# Recirculating chiller for laboratory instruments

## Who needs it
Laboratories that cool lasers, rotary evaporators and vacuum pumps with tap water pay for the water and get an unsteady temperature. They need a floor-standing, air-cooled chiller that pumps water or water and ethylene glycol round a closed loop. No plant water is available to it.

## Performance
- 1,500 W of cooling at 20 °C and 650 W at 0 °C, in a room of up to 30 °C
- Set point from -5 to 35 °C, steady within 1 °C, running day and night
- 3 L/min at up to 6 bar
- User-set pressure limit from 2 to 6 bar; the load may be shut off at any time
- Non-flammable refrigerant

## Fit
- Under a bench: 650 mm high, 420 mm wide and 760 mm deep over its connections. Users keep 150 mm free at the sides and back, and roll it out to fill it.
- At most 75 kg without coolant; one person moves it and locks it in place
- Supply, return and drain: 1/2 NPT female
- 120 V, 60 Hz, 20 A circuit: 16 A continuous at most. Detachable cord with an IEC 60320 C19 connector.

## Use and safety
- At least 3.5 L in reserve, with the level visible from outside
- Drains by gravity, leaving at most 0.2 L
- Air intake cleaned monthly without tools
- Ventilation openings no wider than 6 mm
- No condensation, inside or outside, at 50 % humidity

## Business
- 2,000 a year
- Factory cost US$1,500; dedicated tooling US$60,000 in all
- We make refrigeration and laboratory equipment. We have machining, sheet-metal, tube, brazing, electronics and assembly shops, and suppliers of castings, forgings, plastics, rubber, extrusions, springs and finishes. Our machines cut parallel threads, not taper ones.

## Design

## What the wall socket allows

The 16 A limit sizes the machine before the heat load does. A 1/2 hp compressor takes 9 A, a pump motor 5 A, a fan 1.3 A and the 24 V supply 0.4 A: 15.7 A. The next compressor up, at about 12 A, would bring the sum to 18.7 A. So it is 1/2 hp on R-134a, which does not burn.

The condenser must reject the load and the compressor's input: 1,500 + 900 = 2,400 W.

## Air in at the front, out at the sides and back

The condenser stands upright behind the front panel, with a 250 mm fan behind it. Air enters through front louvres and leaves through slots in the sides and rear, well behind the coil. A coil at the rear would draw in warm air from the wall behind the bench.

The coil has 136 aluminium fins of 52 x 300 mm on two rows of copper tube, about 3.8 m² of surface. At an assumed 45 W/m²K it runs 2,400 / (3.8 x 45) = 14 K above the air. In a 30 °C room, with air warming by 8 K on its way through, that means condensing at about 48 °C and 12 bar. One row would double the 14 K and condense near 62 °C, too close to the 20 bar cut-out once the filter clogs.

The slots are 4.8 mm wide and the louvre gaps about 4.3 mm. The louvres are the tightest point: 115 gaps of 61.5 x 4.3 mm give 0.030 m², so an estimated 0.25 m³/s passes at about 8 m/s. The fan can raise 200 Pa, but the flow has to be measured.

A foam filter on a steel frame slides in front of the coil and pulls out by a tab, to the left as seen from the rear.

## Steady temperature from four litres

With 1,500 W going in, 4.1 L of water warms by 1,500 / (4.1 x 4,186) = 0.09 K/s. A compressor that cycles and rests for three minutes would let it drift by 16 K. So the compressor runs on, and a solenoid valve sends hot gas past the condenser at the set point.

A cooling coil in the tank would save an exchanger. At 400 W/m²K and 8 K it needs 0.47 m², which is 16 m of 9.53 mm tube and takes up 1.1 L of the reserve. A bought brazed plate evaporator of 78 x 213 mm does the work outside the tank.

Rubber mounts let the compressor rock, so its discharge and suction lines each have a loop. Clips hold the valves and drier.

## Six bar, and a load that may shut

Six bar is 61 m of head. A centrifugal pump at 3,450 rpm would need an impeller of about 190 mm for only 3 L/min. A clamp-on brass vane pump rated at 3.8 L/min and 17 bar fits the duty and a standard motor.

A vane pump must never be blocked. Its flow goes straight to the outlet block, where a relief branch leaves before the customer's port. The evaporator lies in the return, so ice in it cannot cut the pump off from the relief valve.

The valve's poppet closes a 6 mm seat of 28.3 mm². Its 3.6 N/mm spring is compressed by 0.3 to 6.3 mm, which gives 0.4 to 8 bar. At the top setting a shoulder stops the adjuster, and the poppet can still lift 1 mm. A shut load may then see about 9 bar, an estimate to be tested; the transducer and the outlet elbow are rated at 10.

## Tank on top, drain below

The tank lies at the top rear, so it is filled from above and feeds the pump by gravity. A rib on it shows the level in a slot in the rear panel. To the upper mark it holds 169 x 309 x 78.7 mm, or 4.1 L. The chilled hose never falls on its way from the evaporator to the tank, so both empty through the evaporator's rear port.

A folded tray carries the tank and ties the rear panel to the front. Relays, supply and terminals hang under it, out of reach of spills.

## Cold surfaces

Tank, hoses, pump head, port blocks and most of the cold copper are covered in 6 mm closed-cell foam. With coolant at -10 °C, still air at 30 °C, 0.036 W/mK in the foam and 9 W/m²K at its skin, that skin is at 30 - 40 x 0.111 / (0.111 + 0.167) = 14 °C, below the 18.4 °C dew point at 50 % humidity. The foam must be 13 mm thick, for 21 °C. That takes a wider cabinet, because round the accumulator it would reach 4 mm beyond the inside of the side panel, and a longer tank to keep the reserve. The customer's ports and the tank's level rib stay bare at the rear panel.

The rib stands above the breaker, and its dew would run down the panel into it. A folded steel gutter, 172 mm long, therefore lies above the 164 mm power plate. It falls by 3° to the panel's left edge as seen from the rear, clear of plate and slots, and is stuck on by its whole back, so that nothing runs behind it.

## Making 2,000 a year

- **Sheet metal.** Press tools for this many panels would use up the tooling budget, so panels are cut flat and bent. The cabinet is 1.21 mm steel, powder coated; inner sheets are galvanised. Another millimetre on about 1.3 m² of skin would add 10 kg, more than the mass limit leaves. The base is 3.42 mm, because it carries everything between the castors. Clinch nuts give threads in thin sheet.
- **Tank.** Rotational moulding in polyethylene needs a cheap mould and allows the level rib. It asks for large radii and an even wall, here 3.5 mm. The neck and spigots are injection moulded, for their thread and beads, and spin-welded on.
- **Port blocks.** These are milled from brass bar. As we cut no taper threads, a bought 1/2 NPT bush is soldered into each.
- **Coil.** Tubes are laced loosely through the fins and end plates, then expanded to grip them.
- **Bought.** Compressor, fan, pump, motor, evaporator, refrigerant valves, sensors and castors are catalogue units; 2,000 a year does not pay for our own.

## Order of assembly

1. Castors go on the base, then the condenser, pipe post, fan, accumulator and compressor.
2. Refrigerant lines and evaporator are brazed, leak-tested, charged and lagged while everything is open.
3. Pump and motor follow, then the rear panel with its port blocks, and the power plate, whose inlet is wired at once. The drip ledge is stuck on above it.
4. The tray comes in with tank and relays, then the front panel with console and board.
5. The other wiring and the hoses are fitted; sides, cover and filter close the cabinet.

## Check against the brief

The model that follows still lacks some of the changes asked for in this text. Its release waits for the adjuster and its retaining plate, the foam with the wider cabinet and longer tank it takes, the plastic between cold metal and rear panel, the port blocks' earth wire and the rib's double window.

| Target | Verdict |
|---|---|
| 650 x 420 x 760 mm | Met: 575 x 368 x 685; the thicker foam will use part of the 52 mm left in width |
| 75 kg | Met by estimate as drawn: 67 kg; the wider cabinet, longer tank and other changes must still be added up against the 8 kg left |
| Moved and locked by one person | To be tested. Four braked castors; the two front pedals stand out where a foot can reach them only while their castors trail forwards, as they do after the unit is pushed back |
| Cooling, set-point range, 1 °C | To be tested, once the compressor's data are checked against the load plus the pump's heat |
| Running day and night | Not shown: the makers must give the lives of pump, motor and the cycling solenoid valve, and an endurance run must follow |
| 3 L/min at 6 bar | To be tested; pump rated at 3.8 L/min |
| User-set limit, 2 to 6 bar | Range met by spring calculation: 0.4 to 8 bar. Setting by the user missed: the adjuster lies inside the cabinet, so the cover and a side panel must come off first, with live mains inside. The relief valve must be turned so that its adjuster comes out through the rear panel, which takes a new inlet block |
| Non-flammable refrigerant | Met: R-134a |
| 1/2 NPT ports | Met at all three |
| 120 V, 16 A, C19 cord | Voltage and C20 inlet met. Current to be tested: the ratings add up to 15.7 A, but a clogged filter makes the compressor draw more |
| 3.5 L, visible level | Met: 4.1 L, read at the rear |
| 0.2 L left after draining | To be tested, with little or no margin: an estimated 0.2 L stays in the pump and in the hoses that do not fall to the drain. If more stays, tees at both pump ports and below the flow sensor, piped to plugs at the rear, must let it out |
| Filter without tools | Met, but it needs about 360 mm free at one side, so the unit is rolled out |
| Openings 6 mm | Met: slots 4.8 mm; louvres narrow to 4.3 mm behind their 9.5 mm mouths |
| No condensation | Missed at low settings. Inside, the foam is too thin, and the flow, pressure and temperature sensors, the hose elbows, the expansion valve's outlet and the evaporator's port ends are bare; outside, the rear ports, the panel round them and the level rib sweat; the drip ledge keeps the rib's water off the breaker and inlet. Inside, dew from the back of the tank's foam can still fall past the tray's rear edge onto both, until the foam is 13 mm thick. Foam must cover the bare pieces, the ports and the adjuster, and a clear, sealed double window the rib; plastic must part the port blocks and evaporator from the panel, and the blocks then need an earth wire. The window is to be tested for dew |
| Cost and tooling | Not costed; cut and bent sheet, the rotational mould and catalogue units serve them, but both sums must be made from suppliers' prices before release |

Other points stay open. Nothing stops the relief adjuster from being unscrewed completely, so the pump must be off and the unit drained first. A retaining plate must hold it in the inlet block. There is no level switch; the software stops the pump and compressor when flow is lost, and a load that stays shut will trip it too, because the flow sensor sits in the return. The load may be shut at any time, so if the transducer showed pressure, the software tries the pump for ten seconds every five minutes, and starts the compressor again once there is flow. A load opened between two tries gets no coolant for up to five minutes, so it must not be switched on before the flow is back, and the coolant drifts from its set point meanwhile. The buyer has yet to say whether that will do; if not, the spill must join the return ahead of flow sensor and evaporator, with a second relief valve to the tank in case of ice. Water left in the pump and hoses can freeze in storage, so it is flushed with glycol. The larger panels are too big to tumble, and their edges must be brushed by hand.

design.py (build123d, millimetres) builds the pieces and their assembly, and ends with product, the parts list, where each made piece names the folder of its shop programs. Its other words: bodies: what moves as one, the first standing still; joins: how the copies of a body hold; joints: a tree, each at 0 in the pose drawn; after: joints that move first; holds_by: the pair that keeps a setting, or hand, or load; stops: copies that meet at the end of a range; springs: their two ends; cables: drawn only; order: each copy with the way it comes from, and how far; show: about six seconds of the product at work; comes_out: pulls right out; yearly: how many are made in a year; spec: the ratings, loads, sizes and flows of such a product; harnesses: wires and cables with their ends, holds and runs, cut to length; fills: oil, gas, sand, potting or vacuum in a vessel, not drawn. Part 1 of 3:

FILE: design.py
"""Air-cooled recirculating chiller, 120 V, 1/2 hp. The rear panel faces -y, the console +y."""
from itertools import pairwise
from math import cos, radians, sin, tan

from build123d import *


# Cabinet
WIDTH, DEPTH, HEIGHT, SKIRT = 368, 620, 575, 45
T, BASE_T = 1.21, 3.42  # 18 and 10 gauge, bent to an inner radius of one thickness
CORNER = 2 * T + 0.3  # a flange ends so far short of the next wall
M5, SCREW_HOLE, RIVET_HOLE, STUD_HOLE, PORT_HOLE, DRAIN_HOLE = (5, 0.8), 5.5, 4.9, 9, 26, 32
SPARE_HOLE, SPARE_D = (7, 0, 295), 3.8
CLINCH = {3: (4.2, 6.3, 1.5), 4: (5.4, 7.9, 2), 5: (6.4, 8.7, 2), 6: (8.7, 11, 4)}  # self-clinching nuts: hole, body, height
LOCK = {4: (4.3, 8, 0.5), 5: (5.3, 10, 0.6), 6: (6.4, 11, 0.7), 8: (8.4, 15, 0.8)}  # DIN 6798 A washers, pressed flat: bore, outside, height
SIDE_X, SIDE_Y, SIDE_PLAY = 182, (48, 609), 0.6
HANGER_X, RAIL_X, LEDGE_X = 166, 160, 156  # a side panel hangs on two ledges, and its top rail lies between them
SIDE_TOP = HEIGHT - T - 0.15
WALL_X, WALL_TOP = SIDE_X - T, SIDE_TOP - T - 0.15  # rear and front panel
REAR_RETURN, FRONT_RETURN, HEM_R, BASE_X = 57, 19, 3, WALL_X - T - 0.5
HOOK_Y, HOOK_Z, HOOK_LAP = 616, 557.5, 5  # the cover's nose hooks under the front uprights
CASTOR_H, WHEEL_D, CASTOR_TRAIL = 70, 50, 22
CASTORS = [(x, y, CASTOR_H) for y in (85, 592) for x in (-110, 110)]  # the two front pedals reach 31 beyond the cabinet
DECK = CASTOR_H + BASE_T
KERB = DECK + 25  # the base's front flange turns up, and leaves the pedals free
SLOT_L, SLOT_W, SLOT_PITCH, COLUMN_PITCH, FIELD_PITCH = 63.5, 4.8, 7.95, 68.3, 76.2
REAR_ROWS = [92 + SLOT_PITCH * i for i in range(24)]
SIDE_ROWS = [501 - FIELD_PITCH * f - SLOT_PITCH * i for f in range(5) for i in range(9)]
COLUMNS = [COLUMN_PITCH * i for i in range(-2, 3)]
SIDE_COLUMNS, SHORT_COLUMN, SHORT_SLOT = [91 + FIELD_PITCH * i for i in range(4)], 22, 25.4
LOUVRE_W, LOUVRE_L, LOUVRE_RISE = 61.5, 9.5, 35
LOUVRES = [(x, DEPTH, 389 - 12.7 * i) for x in COLUMNS for i in range(23)]
LEVEL_X, LEVEL_Z, LEVEL_L, LEVEL_W = -119, 484, 108, 22
TICKS, TICK = [(-104, 0, 461 + 29 * i) for i in range(3)], 2
EAR_W, EAR_H, EAR_R, EAR_Z, EAR_SCREW = 36, 41, 8, 505, (166, 512.5)
COVER_LIP, COVER_BEVEL, FILL_HOLE = 20, 8, 120
PULL_Y, PULL_Z, PULL_L, PULL_W = {1: 555, -1: 540}, 391, 88, 22  # the left one clears the filter's slot
PLATE_X, PLATE_Z, PLATE_W, PLATE_H = -91, 339, 164, 103
BREAKER, BREAKER_CUT = (-138, -T, 357.5), (45, 22.4)
INLET, INLET_CUT, INLET_PITCH = (-138, -T, 322), (32.5, 25), 44
INLET_BLADES = {"L": (-6.5, -4), "N": (6.5, -4), "E": (0, 4)}
LABEL, LABEL_SIZE, LABEL_T = (-87, -T, 322), (44, 32), 0.25
DRIP, DRIP_L, DRIP_OUT, DRIP_FALL = (-92, 0, 402), 172, 20, 3  # the ledge above the power plate falls by 3 degrees toward -x, clear of the slots

# Console; places on it are (to the right, up the slope) from the middle of its crease
CONSOLE_X, CONSOLE_TOP, CREASE, SHELF, SLOPE = 172, 552, 541, 432, 17
SHELF_Y = 580
FACE = Plane((0, DEPTH, CREASE), (-1, 0, 0), (0, cos(radians(SLOPE)), sin(radians(SLOPE))))
DIGIT_W, DIGIT_H = 20, 26
DISPLAYS = [((-132.5, -32), 2), ((79, -32), 3)]
DIGITS = [(u + DIGIT_W * (i - (n - 1) / 2), v) for (u, v), n in DISPLAYS for i in range(n)]
LAMPS = [(-105, -21 - 7.5 * i) for i in range(4)]
BACKLIGHTS = [(114, -23.5), (114, -41)]
KEYS, KEY_W, KEY_R = [(-72, -32), (133, -66)], 15, 4
KNOB, KNOB_STROKE, KEY_STROKE = (133, -32), 0.5, 0.25
FILM_SIZE, FILM_V, FILM_T = (340, 101.6), -56, 0.25
BOARD_GAP, BOARD_T, BOARD_SIZE, BOARD_V = 8, 1.6, (324, 74), -45
STANDOFFS = [(u, v) for u in (-156, -60, 150) for v in (-13.5, -76.5)]

# Tank and tray
TRAY_X, TRAY_W, TRAY_Z, TRAY_LIP = -76, 188, SHELF - T, 24
FOAM_T, SEAL_T = 6, 4  # closed-cell lagging: with coolant at -10 C and air at 30 C its skin is at 14 C, and sweats
TANK_W, TANK_L, TANK_H, TANK_R, TANK_WALL = TRAY_W - 2 * FOAM_T, 316, 111, 12, 3.5
TANK = Vector(TRAY_X, 169, TRAY_Z + FOAM_T)
JACKET_TOP = TANK.Z + TANK_H + FOAM_T
RIB, RIB_W, RIB_H, RIB_L = Vector(LEVEL_X, -2, LEVEL_Z + 1) - TANK, LEVEL_W - 1.4, LEVEL_L - 4, 40  # from the middle of its nose
NECK_D, NECK_PITCH, NECK_H, NECK_FLANGE = 63, 4, 23, 78
SPIGOT_PILOT, SPIGOT_FLANGE, PILOT_L, STRAINER_TAIL = 16, 28, 2.5, (11.5, 5)
GATE_FLAT = 1  # on the flanges of neck and spigot: a gate's vestige of 0.5 stays clear of the foam round them
STRAP_Y, STRAP_W, TONGUE_XS = 256, 25, (-99, -31)
TIE_YS, TIE_Z = (110, 175, 232, 280, 346, 390, 435, 495), TRAY_Z - TRAY_LIP
TERMINAL_BLOCK, SUPPLY = (-70, 322, TRAY_Z - T), (-65, 474, TRAY_Z - T)  # all behind the shroud, within reach from the sides
RELAYS = [(-65, y, TRAY_Z - T) for y in (396, 433)]
RELAY_PITCH, SUPPLY_PITCH, TERMINAL_PITCH = 60, 102, 60

# Coolant circuit; pipe threads as (major diameter, pitch)
NPT_1_2 = (21.22, 1.814)  # ASME B1.20.1, tapered 1 in 16; like every thread it is drawn plain, as at its mouth
BUSH_D, BUSH_SEAT, BUSH_L = 28.58, 28.7, 23  # no machine here cuts a taper thread, so each port has a bought bush soldered in
G_3_8, G_1_4, G_1_8 = (16.662, 1.337), (13.157, 1.337), (9.728, 0.907)  # ISO 228, sealed on the face
PORT_X, OUTLET_Z, RETURN_Z = 145, 424, 342
OUTLET_HOLES, RETURN_HOLES = [(x, z) for z in (15, -15) for x in (-15, 15)], [(-15, 12), (15, 12)]
BLOCK_W, BLOCK_L, RETURN_DROP, BLOCK_BORE = 42, 98, 40, 11
NEAR_PORT, FAR_PORT, PORT_THREAD, PORT_DEPTH = 30, 70, 13, 18
PROBE_D, PROBE_L = 2, 25.5  # five diameters of it stand in the stream
SEAT_D, SEAT_Z, TUBE_SEAT, CHAMBER_D, ADJUSTER_THREAD = 6, 10, 9.6, 14, (16, 1)
POPPET_BACK, SPRING_D, SPRING_WIRE, SPRING_L, SPRING_FREE = 6, 8, 1, 15, 18.3
ADJUSTER_Z, POPPET_LIFT, ADJUSTER_FLATS = POPPET_BACK - SPRING_L, 4, 8
LEAD_IN, LEAD_ANGLE = 20, 30  # depth and slope of the cone that leads the O-ring into the chamber
ADJUSTER_TRAVEL, STOP_R = 3, 7.35  # so far in, the adjuster's shoulder seats in that cone, and the poppet can still lift
EVAP, EVAP_SIZE, EVAP_R = Vector(69, T + 8, 415.5), (78, 50, 213), 16  # plate pack
EVAP_PORT, EVAP_STUDS, EVAP_BOSS = (22, 89.5), 100, 15
WET_X, GAS_X = EVAP.X - EVAP_PORT[0], EVAP.X + EVAP_PORT[0]
LOW_Z, HIGH_Z = EVAP.Z - EVAP_PORT[1], EVAP.Z + EVAP_PORT[1]
EVAP_MOUTH = EVAP.Y + EVAP_SIZE[1] + EVAP_BOSS
PUMP_AXIS, PUMP_PORT, BAND_LUG = 78, (48, 24, 38), (4, 32)
PUMP = Vector(30, 122, DECK + PUMP_AXIS)
PUMP_IN, PUMP_OUT = (PUMP + (PUMP_PORT[0], s * PUMP_PORT[1], PUMP_PORT[2]) for s in (1, -1))
MOTOR_FEET = [(x, y) for x in (-118, -42) for y in (-84, 84)]
HOSE_ID, HOSE_OD, HOSE_R, HOSE_START, FLOW_L = 12.7, 19, 76, 10, 52
ELBOW_AXIS = 17  # from a port's face to the tail of its elbow
FEED_SPIGOT, CHILLED_SPIGOT, SPILL_SPIGOT = TANK, Vector(-60, EVAP_MOUTH + ELBOW_AXIS, TANK.Z), TANK + (TANK_W / 2, 121, 27)

# Refrigerant circuit
FIN_T, FIN_PITCH, FIN_COUNT, TUBE_D, TUBE_PITCH, PASSES = 0.15, 2, 136, 9.53, 30, 10
ROW_PITCH = TUBE_PITCH * cos(radians(30))
FIN_X, FIN_W, FIN_H = ((FIN_COUNT - 1) * FIN_PITCH + FIN_T) / 2, 2 * ROW_PITCH, PASSES * TUBE_PITCH
FIN_HOLES = [(ROW_PITCH * (0.5 + i % 2), FIN_H - TUBE_PITCH * (0.25 + i / 2)) for i in range(2 * PASSES)]
COLLAR_D, BELL_WALL = 9.8, 0.6  # the hairpins are laced loose, then expanded to the collars and belled
COIL_X, COIL_FRONT, COIL_BACK, COIL_Z = -12, 603, 500, DECK + 14  # set aside for torch room, and above the castors' nuts
SHROUD_X, ROOF = 152, COIL_Z + FIN_H + 1.5
FILTER_X, FILTER_T, FILTER_SLOT, FILTER_TAB = 177, 8, (COIL_FRONT - 0.5, COIL_FRONT + 10), (DEPTH + 15, 160, 230)
FILTER_PLAY = 0.3  # the painted frame runs clear of deck and end plates
FILTER_Y = COIL_FRONT + FILTER_PLAY
TUBES = [(COIL_FRONT - FIN_W + y, COIL_Z + z) for y, z in FIN_HOLES]
FAN, FAN_D, FAN_FEET = Vector(COIL_X, COIL_BACK - T, COIL_Z + FIN_H / 2), 250, 204
COMPRESSOR, MOUNTS = Vector(-20, 310, DECK), [(x, y) for x in (-95, 95) for y in (-70, 70)]
DISCHARGE, SUCTION, PROCESS = Vector(-80, 270, 282), Vector(76, 268, 235), Vector(97, 305, 160)
ACCUMULATOR, ACCUMULATOR_PORTS = Vector(140, 215, DECK), 15
LINE_D, SUCTION_D, TUBE_WALL, LINE_R, SUCTION_R = 7.94, 12.7, 0.7, 16, 25.4
SOCKET, TEE, VALVE, LINK, DRIER_L = 8, 6, 18, 36, 80  # a socket's depth; then lengths to or between socket floors
RISER_X, COIL_SOCKET = 162, 132
LOOP_DOWN, LOOP_UP, LOOP_TOP, LOOP_FOOT = (164, 330), (126, 268), 285, 105  # the suction loop, which lets the compressor rock
HOT_DOWN, HOT_UP, HOT_TOP = 84, 128, 310  # the discharge loop, likewise
HAIRPIN_LEG, BEND_LEG = 290, 16
BYPASS_TEE, FEED_TEE, DRIER = Vector(RISER_X, 350, LOW_Z), Vector(GAS_X, 236, LOW_Z), Vector(GAS_X, 420, 120)
SWITCH_TEE, SERVICE_TEE = BYPASS_TEE + (0, LINK + 2 * TEE, 0), DRIER + (0, 0, DRIER_L + LINK + TEE)
CLIP_Y, CLIP_H, CLIP_REACH, CLIP_T = BYPASS_TEE.Y + TEE + LINK / 2, 6.5, 12.5, 0.5  # P-clips: the tube's height, and from it to the screw
POST_T, POST_XS, POST_Y, POST_TOP = 1.9, (95, 170), CLIP_Y + 14, LOW_Z - CLIP_H
SOLENOID, EXPANSION = BYPASS_TEE - (0, TEE + LINK + VALVE, 0), FEED_TEE + (0, TEE + LINK + VALVE, 0)
PHIAL, PHIAL_D = Vector(GAS_X, 115, HIGH_Z), 10
PHIAL_UP = (SUCTION_D + PHIAL_D) / 2

X, Y, Z = Vector(1, 0, 0), Vector(0, 1, 0), Vector(0, 0, 1)
CUT = Mode.SUBTRACT


def at(point, z, x=None):
    """A place whose z axis points along z."""
    return Location(Plane(origin=point, x_dir=x or (Y if abs(z.X) > 0.5 else X), z_dir=z))


def on_face(place, height=0):
    return FACE.location * Pos(*place, height)


# Fastener places: on the face of the piece that has the nut or thread, z toward the head
RIVETS = [at((x, T, 54), -Y) for x in (-133, 0, 133)]
FRONT_SCREWS = [at((p.position.X, DEPTH - T, KERB - 9), Y) for p in RIVETS]
EAR_SCREWS = [at((s * EAR_SCREW[0], 0, EAR_SCREW[1]), -Y) for s in (-1, 1)]
PLATE_SCREWS = [at((x, 0, PLATE_Z + z), -Y) for x in (-134, -51) for z in (-45.5, 45.5)]
TRAY_SCREWS = [at((x, T, 442.5), -Y) for x in TONGUE_XS]
SHELF_SCREWS = [at((x, SHELF_Y + 8, SHELF), Z) for x in (-140, -10)]
STRAP_SCREWS = [at((TRAY_X + s * TRAY_W / 2, STRAP_Y, TRAY_Z - 12), X * s) for s in (-1, 1)]
FOOT_SCREWS = [at((COIL_X + s * 148, y, DECK), Z) for s in (-1, 1) for y in (514, 540)]
SHROUD_SCREWS = [at((COIL_X + s * 144.5, COIL_BACK, FAN.Z + z), -Y) for s in (-1, 1) for z in (-110, 125)]
FAN_SCREWS = [at(FAN, -Y) * p for p in GridLocations(FAN_FEET, FAN_FEET, 2, 2)]
UNIT_SCREWS = [at(Vector(unit) + step * s, -Z) for unit, step in (
    *[(relay, X * RELAY_PITCH) for relay in RELAYS], (SUPPLY, X * SUPPLY_PITCH),
    (Vector(TERMINAL_BLOCK) + X * 20, Y * TERMINAL_PITCH)) for s in (-0.5, 0.5)]
POST_SCREWS = [at((x, POST_Y + 13, DECK), Z) for x in (110, 155)]
CLIPS = [at((GAS_X + CLIP_REACH, CLIP_Y, POST_TOP), Z, X), at((RISER_X - CLIP_REACH, CLIP_Y, POST_TOP), Z, -X),
         at(((GAS_X + RISER_X) / 2, DRIER.Y + CLIP_REACH, DECK), Z, Y)]  # beside expansion valve, solenoid and drier
EARTH_Y = 448
EARTH_SCREWS = [at((x, y, DECK), Z) for x, y in ((-150, 38), (-125, 38), (-125, EARTH_Y), (125, EARTH_Y))]  # inlet, terminal block, sides
TRAY_EARTH, LUG_T = at((TRAY_X - TRAY_W / 2, 472, TRAY_Z - 14), -X), 0.8
EARTH_TABS, TAB_L = [*[at((s * WALL_X, EARTH_Y, 150), -X * s) for s in (-1, 1)], at((-95, 0, 362), Y)], 12  # sides, power plate
MOTOR_BOLTS = [at(PUMP + (x, y, -PUMP_AXIS), Z) for x, y in MOTOR_FEET]
MOUNT_BOLTS = [at(COMPRESSOR + p, Z) for p in MOUNTS]
INLET_SCREWS = [at(INLET, -Y) * Pos(s * INLET_PITCH / 2, 0) for s in (-1, 1)]
PORT_SCREWS = [at((PORT_X + x, T, port + z), -Y) for port, holes in ((OUTLET_Z, OUTLET_HOLES), (RETURN_Z, RETURN_HOLES)) for x, z in holes]
STUDS = [at((EVAP.X, 0, EVAP.Z + s * EVAP_STUDS / 2), -Y) for s in (-1, 1)]

# Screwed joints: screw, thread, thickness under its lock washer, thickness of the sheet that has the clinch nut, places
SCREWED = {
    "left shroud": ("Panel screw", 5, T, T, SHROUD_SCREWS[:2]), "right shroud": ("Panel screw", 5, T, T, SHROUD_SCREWS[2:]),
    "left strap": ("Panel screw", 5, T, T, STRAP_SCREWS[:1]), "right strap": ("Panel screw", 5, T, T, STRAP_SCREWS[1:]),
    "plate": ("Panel screw", 5, T, T, PLATE_SCREWS), "ear": ("Panel screw", 5, T, T, EAR_SCREWS),
    "tongue": ("Panel screw", 5, T, T, TRAY_SCREWS), "shelf": ("Frame screw", 5, 2 * T, T, [p * Pos(Z=-T) for p in SHELF_SCREWS]),
    "foot": ("Frame screw", 5, T, BASE_T, FOOT_SCREWS), "front": ("Frame screw", 5, T, BASE_T, FRONT_SCREWS),
    "fan": ("Frame screw", 5, 2, T, FAN_SCREWS), "unit": ("Unit screw", 4, 3, T, UNIT_SCREWS),
    "earth": ("Earth screw", 5, 0, BASE_T, EARTH_SCREWS), "tray earth": ("Earth screw", 5, 0, T, [TRAY_EARTH]),
    "motor": ("Motor bolt", 6, 3, BASE_T, MOTOR_BOLTS), "mount": ("Mount bolt", 6, 24.6, BASE_T, MOUNT_BOLTS),
    "post": ("Frame screw", 5, POST_T, BASE_T, POST_SCREWS),
    "post clip": ("Frame screw", 5, 2 * CLIP_T, POST_T, CLIPS[:2]), "base clip": ("Frame screw", 5, 2 * CLIP_T, BASE_T, CLIPS[2:]),
    "port": ("Port screw", 5, T, None, PORT_SCREWS), "stud": ("Dome nut", 8, 0, None, STUDS),
}
NUTS = {"Base": ("foot", "front", "earth", "motor", "mount", "post", "base clip"), "Rear panel": ("plate", "ear"), "Shroud": ("fan",),
        "Tray": ("tongue", "shelf", "left strap", "right strap", "unit", "tray earth"),
        "Left end plate": ("left shroud",), "Right end plate": ("right shroud",), "Pipe post": ("post clip",)}
HARDWARE = [(joint, role, piece, place * move) for joint, (screw, d, grip, sheet, places) in SCREWED.items() for place in places
            for role, piece, move in [("washer", f"Lock washer M{d}", Pos(Z=grip)),
                                      ("screw", screw, Pos(Z=grip + LOCK[d][2] + LUG_T * (screw == "Earth screw"))),
                                      *([("nut", f"Clinch nut M{d}", Pos(Z=-sheet) * Rot(X=180))] if sheet else [])]]

# Hose ends, z along the barb
OUTLET_BLOCK, RETURN_BLOCK = Vector(PORT_X, T, OUTLET_Z), Vector(PORT_X, T, RETURN_Z)
RELIEF = RETURN_BLOCK + Y * FAR_PORT
PROBE, TRANSDUCER = (OUTLET_BLOCK + (0, y, BLOCK_W / 2) for y in (NEAR_PORT, FAR_PORT))
FLOW_SENSOR = RETURN_BLOCK + (0, NEAR_PORT, -RETURN_DROP)  # it counts what comes back from the load, and none of the spill
SPIGOTS = [at(FEED_SPIGOT, -Z), at(CHILLED_SPIGOT, -Z), at(SPILL_SPIGOT, X)]
BARBS = [at(PUMP_IN, Z), at(PUMP_OUT, Z), at((WET_X, EVAP_MOUTH, HIGH_Z), Y), at(RETURN_BLOCK + Y * BLOCK_L, Y)]
ELBOWS = [at(OUTLET_BLOCK + Y * BLOCK_L, Y) * Rot(Z=160), at(FLOW_SENSOR - Z * FLOW_L, -Z, Y), at((WET_X, EVAP_MOUTH, LOW_Z), Y, -X)]
FITTINGS = {f"{name}-{i}": place * move for name, places, move in (
    ("Spigot", SPIGOTS, Pos(Z=FOAM_T - HOSE_START)), ("Hose barb", BARBS, Pos()), ("Hose elbow", ELBOWS, at(Z * ELBOW_AXIS, X)))
    for i, place in enumerate(places, 1)}
# In the order of flow. The evaporator lies in the return, so nothing can block the pump's way to the relief valve,
# and the chilled hose rises all the way, so the tank empties through it to the drain.
TAILS = ["Spigot-1", "Hose barb-1", "Hose barb-2", "Hose elbow-1", "Hose elbow-2", "Hose barb-3", "Hose elbow-3", "Spigot-2", "Hose barb-4", "Spigot-3"]
ROUTES = {"Tank hose": (114, 114), "Supply hose": (40, 80, (60, 120, 315)), "Return hose": (110, 92, (WET_X, 200, 322)),
          "Chilled hose": (97, 0), "Spill hose": (60, 127)}


def hose_corners(i, lead_out, lead_in, *between):
    """A hose runs straight from each of its tails by that end's lead."""
    first, last = (FITTINGS[tail] * Pos(Z=HOSE_START) for tail in TAILS[2 * i:2 * i + 2])
    return [place.position for place in (first, first * Pos(Z=lead_out), *map(Pos, between), *([last * Pos(Z=lead_in)] if lead_in else []), last)]


HOSES = {name: hose_corners(i, *route) for i, (name, route) in enumerate(ROUTES.items())}

# Copper lines: outside diameter, bend radius, corners
ACC_IN, ACC_OUT = (Vector(ACCUMULATOR.X, ACCUMULATOR.Y + s * ACCUMULATOR_PORTS, SUCTION.Z) for s in (-1, 1))
LINES = {
    "Discharge line": (LINE_D, LINE_R, [DISCHARGE, (DISCHARGE.X, DISCHARGE.Y, HOT_TOP), *[(x, BYPASS_TEE.Y, z) for x, z in (
        (DISCHARGE.X, HOT_TOP), (HOT_DOWN, HOT_TOP), (HOT_DOWN, LOOP_FOOT), (HOT_UP, LOOP_FOOT), (HOT_UP, LOW_Z))], BYPASS_TEE - X * TEE]),
    "Condenser line": (LINE_D, LINE_R, [SWITCH_TEE + Y * TEE, *[(RISER_X, 450, z) for z in (LOW_Z, TUBES[0][1])],
                                        (RISER_X, *TUBES[0]), (COIL_SOCKET, *TUBES[0])]),
    "Bypass line": (LINE_D, LINE_R, [SOLENOID - Y * VALVE, (RISER_X, FEED_TEE.Y, LOW_Z), FEED_TEE + X * TEE]),
    "Liquid line": (LINE_D, LINE_R, [(COIL_SOCKET, *TUBES[-1]), (RISER_X, *TUBES[-1]),
                                     *[(x, DRIER.Y, DECK + CLIP_H) for x in (RISER_X, GAS_X)], DRIER]),
    "Valve line": (LINE_D, LINE_R, [SERVICE_TEE + Z * TEE, (GAS_X, DRIER.Y, LOW_Z), EXPANSION + Y * VALVE]),
    "Feed line": (LINE_D, LINE_R, [FEED_TEE - Y * TEE, (GAS_X, EVAP_MOUTH - SOCKET, LOW_Z)]),
    "Suction line": (SUCTION_D, SUCTION_R, [(GAS_X, EVAP_MOUTH - SOCKET, HIGH_Z), (GAS_X, ACC_IN.Y, HIGH_Z), (GAS_X, ACC_IN.Y, 385),
                                            ACC_IN + Z * 85, ACC_IN]),
    "Suction loop": (SUCTION_D, SUCTION_R, [ACC_OUT, (ACC_OUT.X, ACC_OUT.Y, LOOP_TOP), (*LOOP_DOWN, LOOP_TOP), (*LOOP_DOWN, LOOP_FOOT),
                                            (*LOOP_UP, LOOP_FOOT), (*LOOP_UP, SUCTION.Z), SUCTION]),
    "Link tube": (LINE_D, LINE_R, [(0, 0, 0), (0, 0, LINK)]),
    "Relief tube": (TUBE_D, LINE_R, [(0, 0, 0), (0, 0, OUTLET_Z - RETURN_Z - BLOCK_W + 2 * SOCKET)]),
}

# Slit foam sleeves: what they cover, bore, bend radius, corners
SLEEVES = {
    **{f"{name} sleeve": (name, HOSE_OD, HOSE_R, corners) for name, corners in HOSES.items()},
    **{sleeve: (line, *LINES[line][:2], [first, *LINES[line][2][1:-1], last]) for sleeve, line, first, last in (
        ("Pipe insulation", "Suction line", PHIAL + Y * 40, ACC_IN + Z * SOCKET),
        ("Loop sleeve", "Suction loop", ACC_OUT + Z * SOCKET, SUCTION + X * SOCKET))},
}

# Bores of the port blocks: mouth, way in, thread or drill, depth
OUTLET_BORES = [((0, 0, 0), Y, BUSH_SEAT, BUSH_L), *[((x, 0, z), Y, M5, PORT_DEPTH) for x, z in OUTLET_HOLES],
                ((0, 0, 0), Y, BLOCK_BORE, BLOCK_L - 16), ((0, BLOCK_L, 0), -Y, G_3_8, PORT_DEPTH),
                ((0, NEAR_PORT, BLOCK_W / 2), -Z, G_1_8, 17), ((0, FAR_PORT, BLOCK_W / 2), -Z, G_1_4, PORT_DEPTH),
                ((0, FAR_PORT, -BLOCK_W / 2), Z, TUBE_SEAT, SOCKET), ((0, FAR_PORT, -BLOCK_W / 2), Z, SEAT_D, PORT_DEPTH)]
RETURN_BORES = [((0, 0, 0), Y, BUSH_SEAT, BUSH_L), *[((x, 0, z), Y, M5, PORT_DEPTH) for x, z in RETURN_HOLES],
                ((0, 0, 0), Y, BLOCK_BORE, NEAR_PORT + 6),
                ((0, BLOCK_L, 0), -Y, G_3_8, PORT_DEPTH), ((0, BLOCK_L, 0), -Y, 10, BLOCK_L - FAR_PORT),
                ((0, NEAR_PORT, -RETURN_DROP), Z, G_3_8, PORT_DEPTH), ((0, NEAR_PORT, -RETURN_DROP), Z, 10, RETURN_DROP),
                ((0, FAR_PORT, -RETURN_DROP), Z, ADJUSTER_THREAD, LEAD_IN), ((0, FAR_PORT, -RETURN_DROP), Z, CHAMBER_D, RETURN_DROP + SEAT_Z),
                ((0, FAR_PORT, BLOCK_W / 2), -Z, TUBE_SEAT, SOCKET), ((0, FAR_PORT, BLOCK_W / 2), -Z, SEAT_D, 14)]
TAP_DRILLS = {M5: 4.2, G_1_8: 8.8, G_1_4: 11.8, G_3_8: 19 / 32 * IN, ADJUSTER_THREAD: 15}
FLAT_FLOORS, DRILL_POINT = (TUBE_SEAT, CHAMBER_D, BUSH_SEAT), tan(radians(20)) / 2  # the other holes end in a 140 degree point, the adjuster's in its lead-in cone
RUN_OUT = 2  # pitches drilled beyond each thread

# Turned outlines (radius, z), from the free end toward the chuck
POPPET = [(1.5, 11.5), (5, 8), (5, POPPET_BACK), (2.45, POPPET_BACK), (2.45, -15)]
STOP_APEX = LEAD_IN + TAP_DRILLS[ADJUSTER_THREAD] / 2 / tan(radians(LEAD_ANGLE)) - RETURN_DROP - ADJUSTER_Z - ADJUSTER_TRAVEL
ADJUSTER = [(6.45, 0), (6.95, -1), *[(r, STOP_APEX - r / tan(radians(LEAD_ANGLE))) for r in (6.95, STOP_R)], (STOP_R, -18.4), (8, -19.05), (8, -48)]
ADJUSTER_GROOVE, ADJUSTER_BORE, FLATS_L = (5.8, -3, -5), (5.1, 10), 6
BARB_BORE = 9.5


# Features; each works on the part that is being built

def rod(d, start, end, mode=Mode.ADD):
    """A cylinder between two points, or between two heights on the z axis."""
    a, b = (Z * p if isinstance(p, (int, float)) else Vector(p) for p in (start, end))
    add(Solid.make_cylinder(d / 2, (b - a).length, Plane(a, z_dir=b - a)), mode=mode)


def pad(width, length, z0, z1, r=0, centre=(0, 0), mode=Mode.ADD, plane=Plane.XY):
    with BuildSketch(plane.offset(z0)) as outline:
        with Locations(centre):
            RectangleRounded(width, length, r) if r else Rectangle(width, length)
    extrude(outline.sketch, z1 - z0, mode=mode)


def hexagon(flats, z0, z1):
    with BuildSketch(Plane.XY.offset(z0)) as outline:
        RegularPolygon(flats / 2, 6, major_radius=False)
    extrude(outline.sketch, z1 - z0)


def turned(*outline, mode=Mode.ADD):
    """A solid of revolution about z; the outline is closed along the axis."""
    with BuildSketch(Plane.XZ) as half:
        Polygon((0, outline[0][1]), *outline, (0, outline[-1][1]), align=None)
    revolve(half.sketch, Axis.Z, mode=mode)


def prism(plane, corners, start, end, mode=Mode.ADD):
    with BuildSketch(plane.offset(start)) as outline:
        Polygon(*corners, align=None)
    extrude(outline.sketch, end - start, dir=plane.z_dir, mode=mode)


def folded(plane, corners, start, end, t=T):
    """Bent sheet. The corners trace one face of its section; the metal lies to their left."""
    points = [Vector(c) for c in corners]
    left = [Z.cross(b - a).normalized() for a, b in pairwise(points)]
    inner = [p + (u + v) * (t / (1 + u.dot(v))) for p, u, v in zip(points, left[:1] + left, left + left[-1:])]
    with BuildSketch(plane.offset(start)) as section:
        Polygon(*points, *inner[::-1], align=None)
        for p, q, (u, v) in zip(points[1:], inner[1:], pairwise(left)):
            for corner, radius in zip((q, p) if u.cross(v).Z > 0 else (p, q), (t, 2 * t)):
                fillet(section.vertices().sort_by_distance(corner)[0], radius)
    extrude(section.sketch, end - start, dir=plane.z_dir)


def holes(places, d, reach=4):
    with Locations(*places):
        Cylinder(d / 2, 2 * reach, mode=CUT)


def nut_holes(sheet):
    for _, d, _, _, places in (SCREWED[joint] for joint in NUTS[sheet]):
        holes(places, CLINCH[d][0])


def piped(d, bore, radius, corners):
    with BuildPart() as tube:
        with BuildLine() as path:
            FilletPolyline(*corners, radius=radius) if len(corners) > 2 else Line(*corners)
        with BuildSketch(Plane(corners[0], z_dir=Vector(corners[1]) - Vector(corners[0]))):
            Circle(d / 2)
            Circle(bore / 2, mode=CUT)
        sweep(path=path.wire())
    return tube.part


def socket(floor, way, d=LINE_D, root=TEE):
    """A brazing socket whose bore runs on behind its floor."""
    rod(d + 2.4, floor - way * root, floor + way * SOCKET)
    rod(d + 0.1, floor, floor + way * SOCKET, CUT)
    rod(d - 2 * TUBE_WALL, floor - way * root, floor, CUT)


def barbed(d, z0, z1):
    turned((d / 2, z0), *[p for z in (z1 - 15, z1 - 10, z1 - 5) for p in ((d / 2, z), (d / 2 + 0.4, z))], (d / 2 - 0.3, z1))


# Cabinet. Sheets too large to tumble have their cut edges brushed to R0.2 before bending; they are drawn square

def make_base():
    half, short, front = BASE_X, 2 * BASE_T + 0.5, DEPTH - T - BASE_T
    with BuildPart() as base:
        folded(Plane.XZ, [(half, SKIRT + 3), (half, DECK), (-half, DECK), (-half, SKIRT + 3)], -T - short, T + short - DEPTH, BASE_T)
        folded(Plane.YZ, [(front, KERB), (front, DECK), (T, DECK), (T, SKIRT)], short - half, half - short, BASE_T)
        holes(RIVETS, RIVET_HOLE)
        holes(CASTORS, 10.5)
        holes([ACCUMULATOR], STUD_HOLE)
        nut_holes("Base")
    return base.part


def ledges(first, last):
    for s in (-1, 1):  # the tops of the returns, turned in
        folded(Plane.XZ, [(s * WALL_X, WALL_TOP - 10), (s * WALL_X, WALL_TOP), (s * LEDGE_X, WALL_TOP)][::s], -first, -last)


def make_rear_panel():
    with BuildPart() as panel:
        folded(Plane.XY, [(-WALL_X, REAR_RETURN), (-WALL_X, 0), (WALL_X, 0), (WALL_X, REAR_RETURN)], SKIRT, WALL_TOP - CORNER)
        ledges(8, REAR_RETURN)
        nut_holes("Rear panel")
        holes(RIVETS, RIVET_HOLE + 0.3)
        holes(TRAY_SCREWS + PORT_SCREWS, SCREW_HOLE)
        holes(STUDS, STUD_HOLE)
        holes([at(OUTLET_BLOCK, Y), at(RETURN_BLOCK, Y)], PORT_HOLE)
        holes([at((WET_X, 0, LOW_Z), Y)], DRAIN_HOLE)
        holes([at(SPARE_HOLE, Y)], SPARE_D)
        with Locations(TICKS):
            Box(TICK, TICK, 0.4, mode=CUT)
        with BuildSketch(Plane.XZ):
            with Locations([(x, z) for x in COLUMNS for z in REAR_ROWS]):
                SlotOverall(SLOT_L, SLOT_W)
            with Locations((LEVEL_X, LEVEL_Z)):
                SlotOverall(LEVEL_L, LEVEL_W, rotation=90)
            with Locations((PLATE_X, PLATE_Z)):
                Rectangle(PLATE_W - 12, PLATE_H - 28)
        extrude(amount=-T, mode=CUT)
        with BuildSketch(Plane.YZ):
            with Locations([(SHORT_COLUMN, z) for z in SIDE_ROWS]):
                SlotOverall(SHORT_SLOT, SLOT_W)
        extrude(amount=WALL_X, both=True, mode=CUT)
    return panel.part


def filter_slot(first, last):
    pad(6, last - first, 0, SHELF + 1, centre=(-WALL_X, (first + last) / 2), mode=CUT)


def side_panel(pull_y):
    first, last = REAR_RETURN + SIDE_PLAY, DEPTH - FRONT_RETURN - SIDE_PLAY
    with BuildPart() as panel:
        folded(Plane.XZ, [(SIDE_X, SKIRT + 5), (SIDE_X, HEIGHT - T), (HANGER_X, HEIGHT - T)], -SIDE_Y[0], -SIDE_Y[1])
        folded(Plane.XZ, [(HANGER_X, HEIGHT - T), (RAIL_X, HEIGHT - T), (RAIL_X, HEIGHT - 10)], -first, -last)
        with BuildSketch(Plane.XZ.offset(-first)):  # an open hem hooks under the base
            with Locations((WALL_X - HEM_R, SKIRT + T + HEM_R)):
                Circle(HEM_R + T)
                Circle(HEM_R, mode=CUT)
                Rectangle(10, 5, align=(Align.CENTER, Align.MIN), mode=CUT)
                with GridLocations(2 * HEM_R + T, 0, 2, 1):
                    Rectangle(T, 7, align=(Align.CENTER, Align.MIN))
        extrude(amount=first - last)
        with BuildSketch(Plane.YZ.offset(WALL_X)):
            with Locations([(y, z) for y in SIDE_COLUMNS for z in SIDE_ROWS]):
                SlotOverall(SLOT_L, SLOT_W)
            with Locations((pull_y, PULL_Z)):
                Rectangle(PULL_L, PULL_W)
        extrude(amount=T, mode=CUT)
    return panel.part


def make_right_panel():
    return side_panel(PULL_Y[1])


def make_left_panel():
    with BuildPart() as panel:
        add(side_panel(PULL_Y[-1]).mirror(Plane.YZ))
        filter_slot(FILTER_SLOT[0], DEPTH)
    return panel.part


def make_cover():
    half, lip, nose, bevel = WIDTH / 2, HEIGHT - COVER_LIP, DEPTH + 2, COVER_BEVEL
    with BuildPart() as cover:
        folded(Plane.XZ, [(half, lip), (half, HEIGHT), (-half, HEIGHT), (-half, lip)], T - CORNER, HOOK_LAP + 0.5 - HOOK_Y)
        folded(Plane.YZ, [(HOOK_Y - HOOK_LAP, lip), (nose, lip), (nose, HEIGHT - bevel), (nose - bevel, HEIGHT), (-T, HEIGHT), (-T, lip)],
               CORNER - half, half - CORNER)
        for x in (-half, half - T):  # the side lips run on to close the nose
            prism(Plane.YZ, [(nose - 12, lip), (nose, lip), (nose, HEIGHT - bevel), (nose - bevel + CORNER, HEIGHT - CORNER),
                             (nose - 12, HEIGHT - CORNER)], x, x + T)
        with BuildSketch(Plane.XZ) as back:
            with Locations((0, EAR_Z)):
                Rectangle(WIDTH, HEIGHT - CORNER - EAR_Z, align=(Align.CENTER, Align.MIN))
                Rectangle(WIDTH - 2 * EAR_W, EAR_H, align=(Align.CENTER, Align.MIN), mode=CUT)
            fillet(back.vertices().group_by(Axis.Y)[0], EAR_R)
            with Locations([(s * EAR_SCREW[0], EAR_SCREW[1]) for s in (-1, 1)]):
                SlotOverall(9, SCREW_HOLE, rotation=90, mode=CUT)
        extrude(amount=T)
        holes([(TANK.X, TANK.Y, HEIGHT)], FILL_HOLE)  # finger room round the fill cap
    return cover.part


def make_front_panel():
    jamb, tongue = CONSOLE_X + 0.3, CONSOLE_X - CORNER
    opening = [(jamb, SHELF - 6), (jamb, CREASE), (WALL_X - CORNER, CONSOLE_TOP - 3.5), (WIDTH, CONSOLE_TOP - 3.5), (WIDTH, HEIGHT)]
    back = DEPTH - FRONT_RETURN
    with BuildPart() as panel:
        folded(Plane.XY, [(WALL_X, back), (WALL_X, DEPTH), (-WALL_X, DEPTH), (-WALL_X, back)], CASTOR_H, WALL_TOP - CORNER)
        filter_slot(back, FILTER_SLOT[1])
        ledges(back, HOOK_Y - 3)
        prism(Plane.XZ, opening + [(-x, z) for x, z in reversed(opening)], -DEPTH, -HOOK_Y, CUT)
        pad(WIDTH, 20, CONSOLE_TOP - 3.5, HOOK_Z, centre=(0, SIDE_Y[1] + 10), mode=CUT)
        folded(Plane.YZ, [(DEPTH, SHELF - 10), (DEPTH, SHELF), (SHELF_Y, SHELF)], -tongue, tongue)
        holes(FRONT_SCREWS + SHELF_SCREWS, SCREW_HOLE + 0.5)
        with Locations(LOUVRES):
            Box(LOUVRE_W, 4 * T, LOUVRE_L, mode=CUT)
        with Locations([Pos(x, y - T / 2, z - LOUVRE_L / 2) * Rot(X=LOUVRE_RISE) for x, y, z in LOUVRES]):
            Box(LOUVRE_W, T, LOUVRE_L, align=(Align.CENTER, Align.CENTER, Align.MIN))
    return panel.part


def make_console():
    chin, tongue, brow = DEPTH + (CREASE - SHELF) * tan(radians(SLOPE)), CONSOLE_X - CORNER, WALL_X - CORNER
    first, last = 2.5, 110  # the cheeks' ends, down the slope
    top, foot = (on_face((0, -v), -3).position for v in (first, last))
    with BuildPart() as console:
        folded(Plane.YZ, [(SHELF_Y, SHELF), (chin, SHELF), (DEPTH, CREASE), (DEPTH, CONSOLE_TOP), (DEPTH - 12, CONSOLE_TOP)], -brow, brow)
        for s in (-1, 1):  # mitres against the uprights
            prism(Plane.XZ, [(s * x, z) for x, z in ((tongue, 0), (tongue, CREASE + 0.6), (CONSOLE_X, CREASE + 0.6),
                                                     (brow, CONSOLE_TOP - 3), (brow, 0))], 0, -2 * DEPTH, CUT)
        folded(Plane(FACE.origin, FACE.x_dir, -FACE.y_dir), [(CONSOLE_X, -3), (CONSOLE_X, 0), (-CONSOLE_X, 0), (-CONSOLE_X, -3)], first, last)
        for x in (-CONSOLE_X, CONSOLE_X - T):
            prism(Plane.YZ, [(top.Y, top.Z), (foot.Y, foot.Z), (DEPTH - 10, foot.Z), (DEPTH - 10, top.Z - 2.4)], x, x + T)
        holes(SHELF_SCREWS, SCREW_HOLE + 0.5)
        with BuildSketch(FACE):
            for centre, digits in DISPLAYS:
                with Locations(centre):
                    Rectangle(digits * DIGIT_W + 1, DIGIT_H + 1)
            with Locations(KEYS):
                Rectangle(KEY_W + 1.6, KEY_W + 1.6)
            for places, d in ((LAMPS + BACKLIGHTS, SCREW_HOLE), ([KNOB], 8.2), (STANDOFFS, 4.2)):
                with Locations(places):
                    Circle(d / 2)
        extrude(amount=-T, mode=CUT)
    return console.part


def make_window_film():
    with BuildPart() as film:  # clear, and unbroken over digits, lamps and keys
        pad(*FILM_SIZE, 0, FILM_T, 4, (0, FILM_V))
        holes([KNOB], 9)
    return film.part


def make_overlay():
    with BuildPart() as film:  # laminated to the window film; its cut edges are the keys' embossed rims
        add(make_window_film())
        with BuildSketch():
            for centre, digits in DISPLAYS:
                with Locations(centre):
                    RectangleRounded(digits * DIGIT_W, DIGIT_H, 1.5)
            with Locations(LAMPS):
                Circle(1.85)
            with Locations(KEYS):
                RectangleRounded(KEY_W + 1.2, KEY_W + 1.2, KEY_R + 0.6)
        extrude(amount=FILM_T, mode=CUT)
    return film.part


def make_power_plate():
    with BuildPart() as plate:
        pad(PLATE_W, PLATE_H, 0, T, 6, (PLATE_X, PLATE_Z), plane=Plane.XZ)
        for (x, _, z), size in ((BREAKER, BREAKER_CUT), (INLET, INLET_CUT)):
            pad(*size, 0, T, 0, (x, z), CUT, Plane.XZ)
        holes(PLATE_SCREWS, SCREW_HOLE)
        holes(INLET_SCREWS, CLINCH[3][0])
    return plate.part


def make_drip_ledge():
    with BuildPart() as ledge:  # a gutter, open at its ends
        folded(Plane.YZ, [(-DRIP_OUT, 8), (-DRIP_OUT, 0), (0, 0), (0, 14)], -DRIP_L / 2, DRIP_L / 2)
    return ledge.part


def make_rating_label():
    with BuildPart() as label:
        pad(*LABEL_SIZE, 0, LABEL_T, 1)
    return label.part


def make_tray():
    left, right, front = TRAY_X - TRAY_W / 2, TRAY_X + TRAY_W / 2, SHELF_Y + 17
    with BuildPart() as tray:
        folded(Plane.XZ, [(right, TIE_Z), (right, TRAY_Z), (left, TRAY_Z), (left, TIE_Z)], -12, CORNER - front)
        folded(Plane.YZ, [(T, TRAY_Z + 20), (T, TRAY_Z - T), (30, TRAY_Z - T)], TONGUE_XS[0] - 8, TONGUE_XS[1] + 8)
        folded(Plane.YZ, [(front, ROOF + T), (front, TRAY_Z), (SHELF_Y, TRAY_Z)], left + 10, right - 10)  # a leg stands on the condenser
        holes(SPIGOTS[:2], HOSE_OD + 2 * FOAM_T + 3, 2 * FOAM_T)
        nut_holes("Tray")
        with BuildSketch(Plane.YZ):  # each slot leaves a bar for a cable tie
            with Locations([(y, TIE_Z + 6) for y in TIE_YS]):
                SlotOverall(9, 3.5)
        extrude(amount=WIDTH, both=True, mode=CUT)
    return tray.part


def make_tank_strap():
    left, right, top = TRAY_X - TRAY_W / 2, TRAY_X + TRAY_W / 2, JACKET_TOP
    with BuildPart() as strap:
        folded(Plane.XZ, [(left, TIE_Z), (left, top), (right, top), (right, TIE_Z)], STRAP_W / 2 - STRAP_Y, -STRAP_W / 2 - STRAP_Y)
        with BuildSketch(Plane(STRAP_SCREWS[0])):  # slots take up the tank's scatter
            SlotOverall(10, SCREW_HOLE, rotation=90)
        extrude(amount=WIDTH, both=True, mode=CUT)
    return strap.part


def make_pipe_post():
    with BuildPart() as post:
        folded(Plane.YZ, [(POST_Y + 22, DECK + POST_T), (POST_Y, DECK + POST_T), (POST_Y, POST_TOP), (CLIP_Y - 9, POST_TOP)], *POST_XS, POST_T)
        holes(POST_SCREWS, SCREW_HOLE)
        nut_holes("Pipe post")
    return post.part


# Condenser

def make_fin_pack():
    with BuildPart() as pack:
        with Locations([(0, 0, i * FIN_PITCH) for i in range(FIN_COUNT)]):
            Box(FIN_W, FIN_H, FIN_T, align=Align.MIN)
        with Locations([(x, y, FIN_X) for x, y in FIN_HOLES]):
            Cylinder(COLLAR_D / 2 + FIN_T, 2 * FIN_X)
            Cylinder(COLLAR_D / 2, 2 * FIN_X, mode=CUT)
    return pack.part


def u_tube(leg):
    with BuildPart() as tube:
        with BuildLine(Plane.XZ) as path:
            Line((0, 0), (0, leg))
            ThreePointArc((0, leg), (TUBE_PITCH / 2, leg + TUBE_PITCH / 2), (TUBE_PITCH, leg))
            Line((TUBE_PITCH, leg), (TUBE_PITCH, 0))
        with BuildSketch():
            Circle(TUBE_D / 2)
            Circle(TUBE_D / 2 - TUBE_WALL, mode=CUT)
        sweep(path=path.wire())
    return tube.part


def make_hairpin():
    tube, collar, bell, end = TUBE_D / 2, COLLAR_D / 2, TUBE_D / 2 + 0.05, HAIRPIN_LEG
    bore = collar - TUBE_WALL * tube / collar
    with BuildPart() as leg:  # as expanded and belled
        turned((bell + BELL_WALL, 0), (bell + BELL_WALL, SOCKET), (collar, SOCKET + 2), (collar, end - 1.5), (tube, end))
        turned((bell, 0), (bell, SOCKET), (bore, SOCKET + 2), (bore, end - 1.5), (tube - TUBE_WALL, end), mode=CUT)
    with BuildPart() as hairpin:
        add(u_tube(end))
        split(bisect_by=Plane.XY.offset(end))
        with Locations((0, 0), (TUBE_PITCH, 0)):
            add(leg.part)
    return hairpin.part


def make_return_bend():
    return u_tube(BEND_LEG)


def end_plate(name, s):
    web, flange = COIL_X + s * FIN_X, COIL_X + s * SHROUD_X
    with BuildPart() as plate:
        folded(Plane.XY, [(s * FILTER_X, COIL_FRONT), (web, COIL_FRONT), (web, COIL_BACK), (flange, COIL_BACK)][::s], DECK + 3, ROOF)
        folded(Plane.XZ, [(web, DECK + 10), (web, DECK), (flange + 4 * s, DECK)][::s], -COIL_BACK - 6, -COIL_BACK - 50)
        pad(WIDTH, 12, ROOF - 3, ROOF, centre=(0, COIL_BACK), mode=CUT)  # clears the shroud's bend
        holes([at((web, y, z), X) for y, z in TUBES], COLLAR_D)
        holes(FOOT_SCREWS, SCREW_HOLE)
        nut_holes(name)
    return plate.part


def make_left_end_plate():
    return end_plate("Left end plate", -1)


def make_right_end_plate():
    return end_plate("Right end plate", 1)


def make_shroud():
    with BuildPart() as shroud:
        folded(Plane.YZ, [(COIL_BACK, DECK + 1), (COIL_BACK, ROOF), (COIL_FRONT, ROOF), (COIL_FRONT, ROOF + 12)],
               COIL_X - SHROUD_X, COIL_X + SHROUD_X)
        holes([at(FAN, Y)], FAN_D + 8)
        holes(SHROUD_SCREWS, SCREW_HOLE)
        nut_holes("Shroud")
    return shroud.part


def make_filter_frame():
    tip, low, high = FILTER_TAB
    with BuildPart() as frame:  # pulls out to the left by its tab; the flange shuts the slot
        folded(Plane.XY, [(-SIDE_X, DEPTH - 2), (-SIDE_X, FILTER_Y), (FILTER_X, FILTER_Y)], DECK + FILTER_PLAY, TRAY_Z - 1)
        pad(24, high - low, -SIDE_X, -WALL_X, 5, (tip - 12, (low + high) / 2), plane=Plane.YZ)
        for s in (-1, 1):
            pad(FIN_X - 4, FIN_H, -FILTER_Y, -DEPTH, 0, (COIL_X + s * (FIN_X / 2 + 2), FAN.Z), CUT, Plane.XZ)
    return frame.part


def make_air_filter():
    with BuildPart() as mat:  # 1 taller than its slot, so that it stays where it is pushed
        pad(2 * FILTER_X, TRAY_Z + 1 - DECK, 0, FILTER_T, 3)
    return mat.part


def make_line(name):
    d, radius, corners = LINES[name]
    return piped(d, d - 2 * TUBE_WALL, radius, corners)


# Coolant circuit

def make_hose(name):
    return piped(HOSE_OD, HOSE_ID, HOSE_R, HOSES[name])


def tank_form(inset=0):
    """The tank's outside, or the surface that lies inset within it."""
    with BuildPart() as form:
        pad(TANK_W - 2 * inset, TANK_L - 2 * inset, inset, TANK_H - inset)
        fillet(form.edges(), TANK_R - inset)
        with BuildPart(mode=Mode.PRIVATE) as rib:  # stands in the level window
            with BuildSketch(Plane.XZ.offset(-RIB.Y - inset)):
                with Locations((RIB.X, RIB.Z)):
                    SlotOverall(RIB_H - 2 * inset, RIB_W - 2 * inset, rotation=90)
            extrude(amount=2 * inset - RIB_L)
            fillet(rib.faces().filter_by(Axis.Y).edges(), 7 - inset)
        add(rib.part)
        fillet(form.edges(Select.NEW), 2 + inset)
    return form.part


def make_tank():
    with BuildPart() as tank:
        add(tank_form())
        add(tank_form(TANK_WALL), mode=CUT)
        holes([Pos(-TANK) * place for place in SPIGOTS], SPIGOT_PILOT)
        holes([Z * TANK_H], NECK_D)
    return tank.part


def make_filler_neck():
    r, flange = NECK_D / 2, NECK_FLANGE / 2
    with BuildPart() as neck:
        turned((r, NECK_H), (r, 4), (r + 1, 3), (flange - 0.1, 3), (flange, 0), (r, 0), (r, -PILOT_L))
        turned((r - 4.4, NECK_H), (r - 4, -PILOT_L), mode=CUT)
        pad(2 * GATE_FLAT, NECK_FLANGE, 0, 3, centre=(flange, 0), mode=CUT)
    return neck.part


def make_spigot():
    seat, deep, flange, pilot = (STRAINER_TAIL[0] + 0.1) / 2, STRAINER_TAIL[1] - PILOT_L + 0.5, SPIGOT_FLANGE / 2, SPIGOT_PILOT / 2
    with BuildPart() as spigot:
        turned((6, 28), (7, 23), (6.6, 21), (6.8, 5), (8.5, 2), (flange, 2), (flange, 0), (pilot, 0), (pilot, -PILOT_L))
        turned((4.6, 28), (4.9, deep + 2), (seat, deep), (seat + 0.05, -PILOT_L), mode=CUT)
        pad(2 * GATE_FLAT, SPIGOT_FLANGE, 0, 2, centre=(flange, 0), mode=CUT)
    return spigot.part


def make_tank_pad():
    with BuildPart() as foam:
        pad(TANK_W, TANK_L, 0, FOAM_T, TANK_R)
        holes([FEED_SPIGOT - TANK, CHILLED_SPIGOT - TANK], SPIGOT_FLANGE, FOAM_T)
        holes([Pos(-TANK) * place for place in UNIT_SCREWS], 10, 3 * FOAM_T)
        pad(RIB_W, 2 * RIB_L, 0, FOAM_T, 3, (RIB.X, RIB.Y), CUT)
    return foam.part


def make_top_insulation():
    with BuildPart() as foam:
        pad(TANK_W, TANK_L, 0, FOAM_T, TANK_R)
        Hole(NECK_FLANGE / 2)
    return foam.part


def make_window_seal():
    with BuildPart() as foam:  # keeps the cabinet's air off the level rib, which stands above the breaker
        pad(RIB_W + 11, RIB_H + 12, 0, SEAL_T, 15)
        pad(RIB_W, RIB_H, 0, SEAL_T, 10, mode=CUT)
    return foam.part


def port_block(drop, bores):
    with BuildPart() as block:
        pad(BLOCK_W, BLOCK_L, -drop, BLOCK_W / 2, centre=(0, BLOCK_L / 2))
        for mouth, way, size, depth in bores:
            d, pitch = size if isinstance(size, tuple) else (size, 0)
            drill, floor = TAP_DRILLS.get(size, d), Vector(mouth) + way * depth
            rod(drill, mouth, floor, CUT)
            point = 0.5 / tan(radians(LEAD_ANGLE)) if size == ADJUSTER_THREAD else DRILL_POINT
            if d not in FLAT_FLOORS:
                with Locations(at(floor, way)):
                    Cone(drill / 2, 0, point * drill, align=(Align.CENTER, Align.CENTER, Align.MIN), mode=CUT)
            if pitch:
                rod(d, mouth, floor - way * RUN_OUT * pitch, CUT)
    return block.part


def make_outlet_block():
    return port_block(BLOCK_W / 2, OUTLET_BORES)


def make_inlet_block():
    return port_block(RETURN_DROP, RETURN_BORES)


def make_poppet():
    with BuildPart() as poppet:
        turned(*POPPET)
    return poppet.part


def make_relief_spring():
    with BuildPart() as spring:
        rod(SPRING_D, 0, SPRING_L)
        Hole(SPRING_D / 2 - SPRING_WIRE)
    return spring.part


def make_adjuster():
    root, upper, lower = ADJUSTER_GROOVE
    end = ADJUSTER[-1][1]
    with BuildPart() as screw:
        turned(*ADJUSTER)
        rod(CHAMBER_D, upper, lower, CUT)
        rod(2 * root, upper, lower)
        rod(ADJUSTER_BORE[0], 0, -ADJUSTER_BORE[1], CUT)  # guides the poppet's stem
        for s in (-1, 1):
            pad(8, 20, end, end + FLATS_L, centre=(s * (ADJUSTER_FLATS / 2 + 4), 0), mode=CUT)
    return screw.part


def make_back_insulation():
    with BuildPart() as foam:
        pad(EVAP_SIZE[0], EVAP_SIZE[2], 0, EVAP.Y - T, EVAP_R)
        holes([(0, s * EVAP_STUDS / 2) for s in (-1, 1)], 17, 10)
        pad(40, 40, 0, 10, 3, (-EVAP_PORT[0] - 6, -EVAP_PORT[1] - 6), CUT)
    return foam.part


def make_front_insulation():
    with BuildPart() as foam:
        pad(EVAP_SIZE[0], 2 * EVAP_PORT[1] - 26, 0, FOAM_T, 3)
    return foam.part

def make_control_board():
    with BuildPart() as board:
        pad(*BOARD_SIZE, 0, BOARD_T, centre=(0, BOARD_V))
        holes(STANDOFFS, 3.2)
        for s in (-1, 1):  # the encoder's lugs
            pad(1.5, 2.8, 0, BOARD_T, 0.7, (KNOB[0] + s * 5.6, KNOB[1]), CUT)
    return board.part


# Bought units

def make_castor_head():
    with BuildPart() as head:
        turned((4, 15), (5, 14), (5, 0), (17, 0), (18, -1), (18, -4), (6, -4), (6, -6.4), (8.5, -6.4), (8.5, -8.4))
    return head.part


def make_castor_fork():
    axle = WHEEL_D / 2 - CASTOR_H
    with BuildPart() as fork:
        rod(36, -6.2, -4.2)
        with BuildSketch(Plane.YZ.offset(11), Plane.YZ.offset(-13)):
            Polygon((-12, -4.2), (CASTOR_TRAIL - 6, axle - 7), (CASTOR_TRAIL + 8, axle - 5), (CASTOR_TRAIL + 8, -15), (12, -4.2), align=None)
        extrude(amount=2)
        pad(22, 44, -18, -15.5, centre=(0, 37))  # brake pedal, released
        rod(6, (-15, CASTOR_TRAIL, axle), (15, CASTOR_TRAIL, axle))
        rod(12.2, -7, 0, CUT)
    return fork.part


def make_castor_wheel():
    with BuildPart() as wheel:
        Cylinder(WHEEL_D / 2, 18)
        fillet(wheel.edges().filter_by(GeomType.CIRCLE), 3.6)
        Cylinder(7, 21.6)
        Hole(3.1)
    return wheel.part


def make_rivet():
    back = -T - BASE_T
    with BuildPart() as rivet:  # as set; the mandrel has broken off inside the head
        turned((1.5, 1.8), (3.2, 1.5), (4.75, 0.6), (4.75, 0), (2.4, 0), (2.4, back), (3.5, back - 0.4), (3.5, back - 2.5), (2.2, back - 6))
        rod(3, -0.5, 1.8, CUT)
    return rivet.part
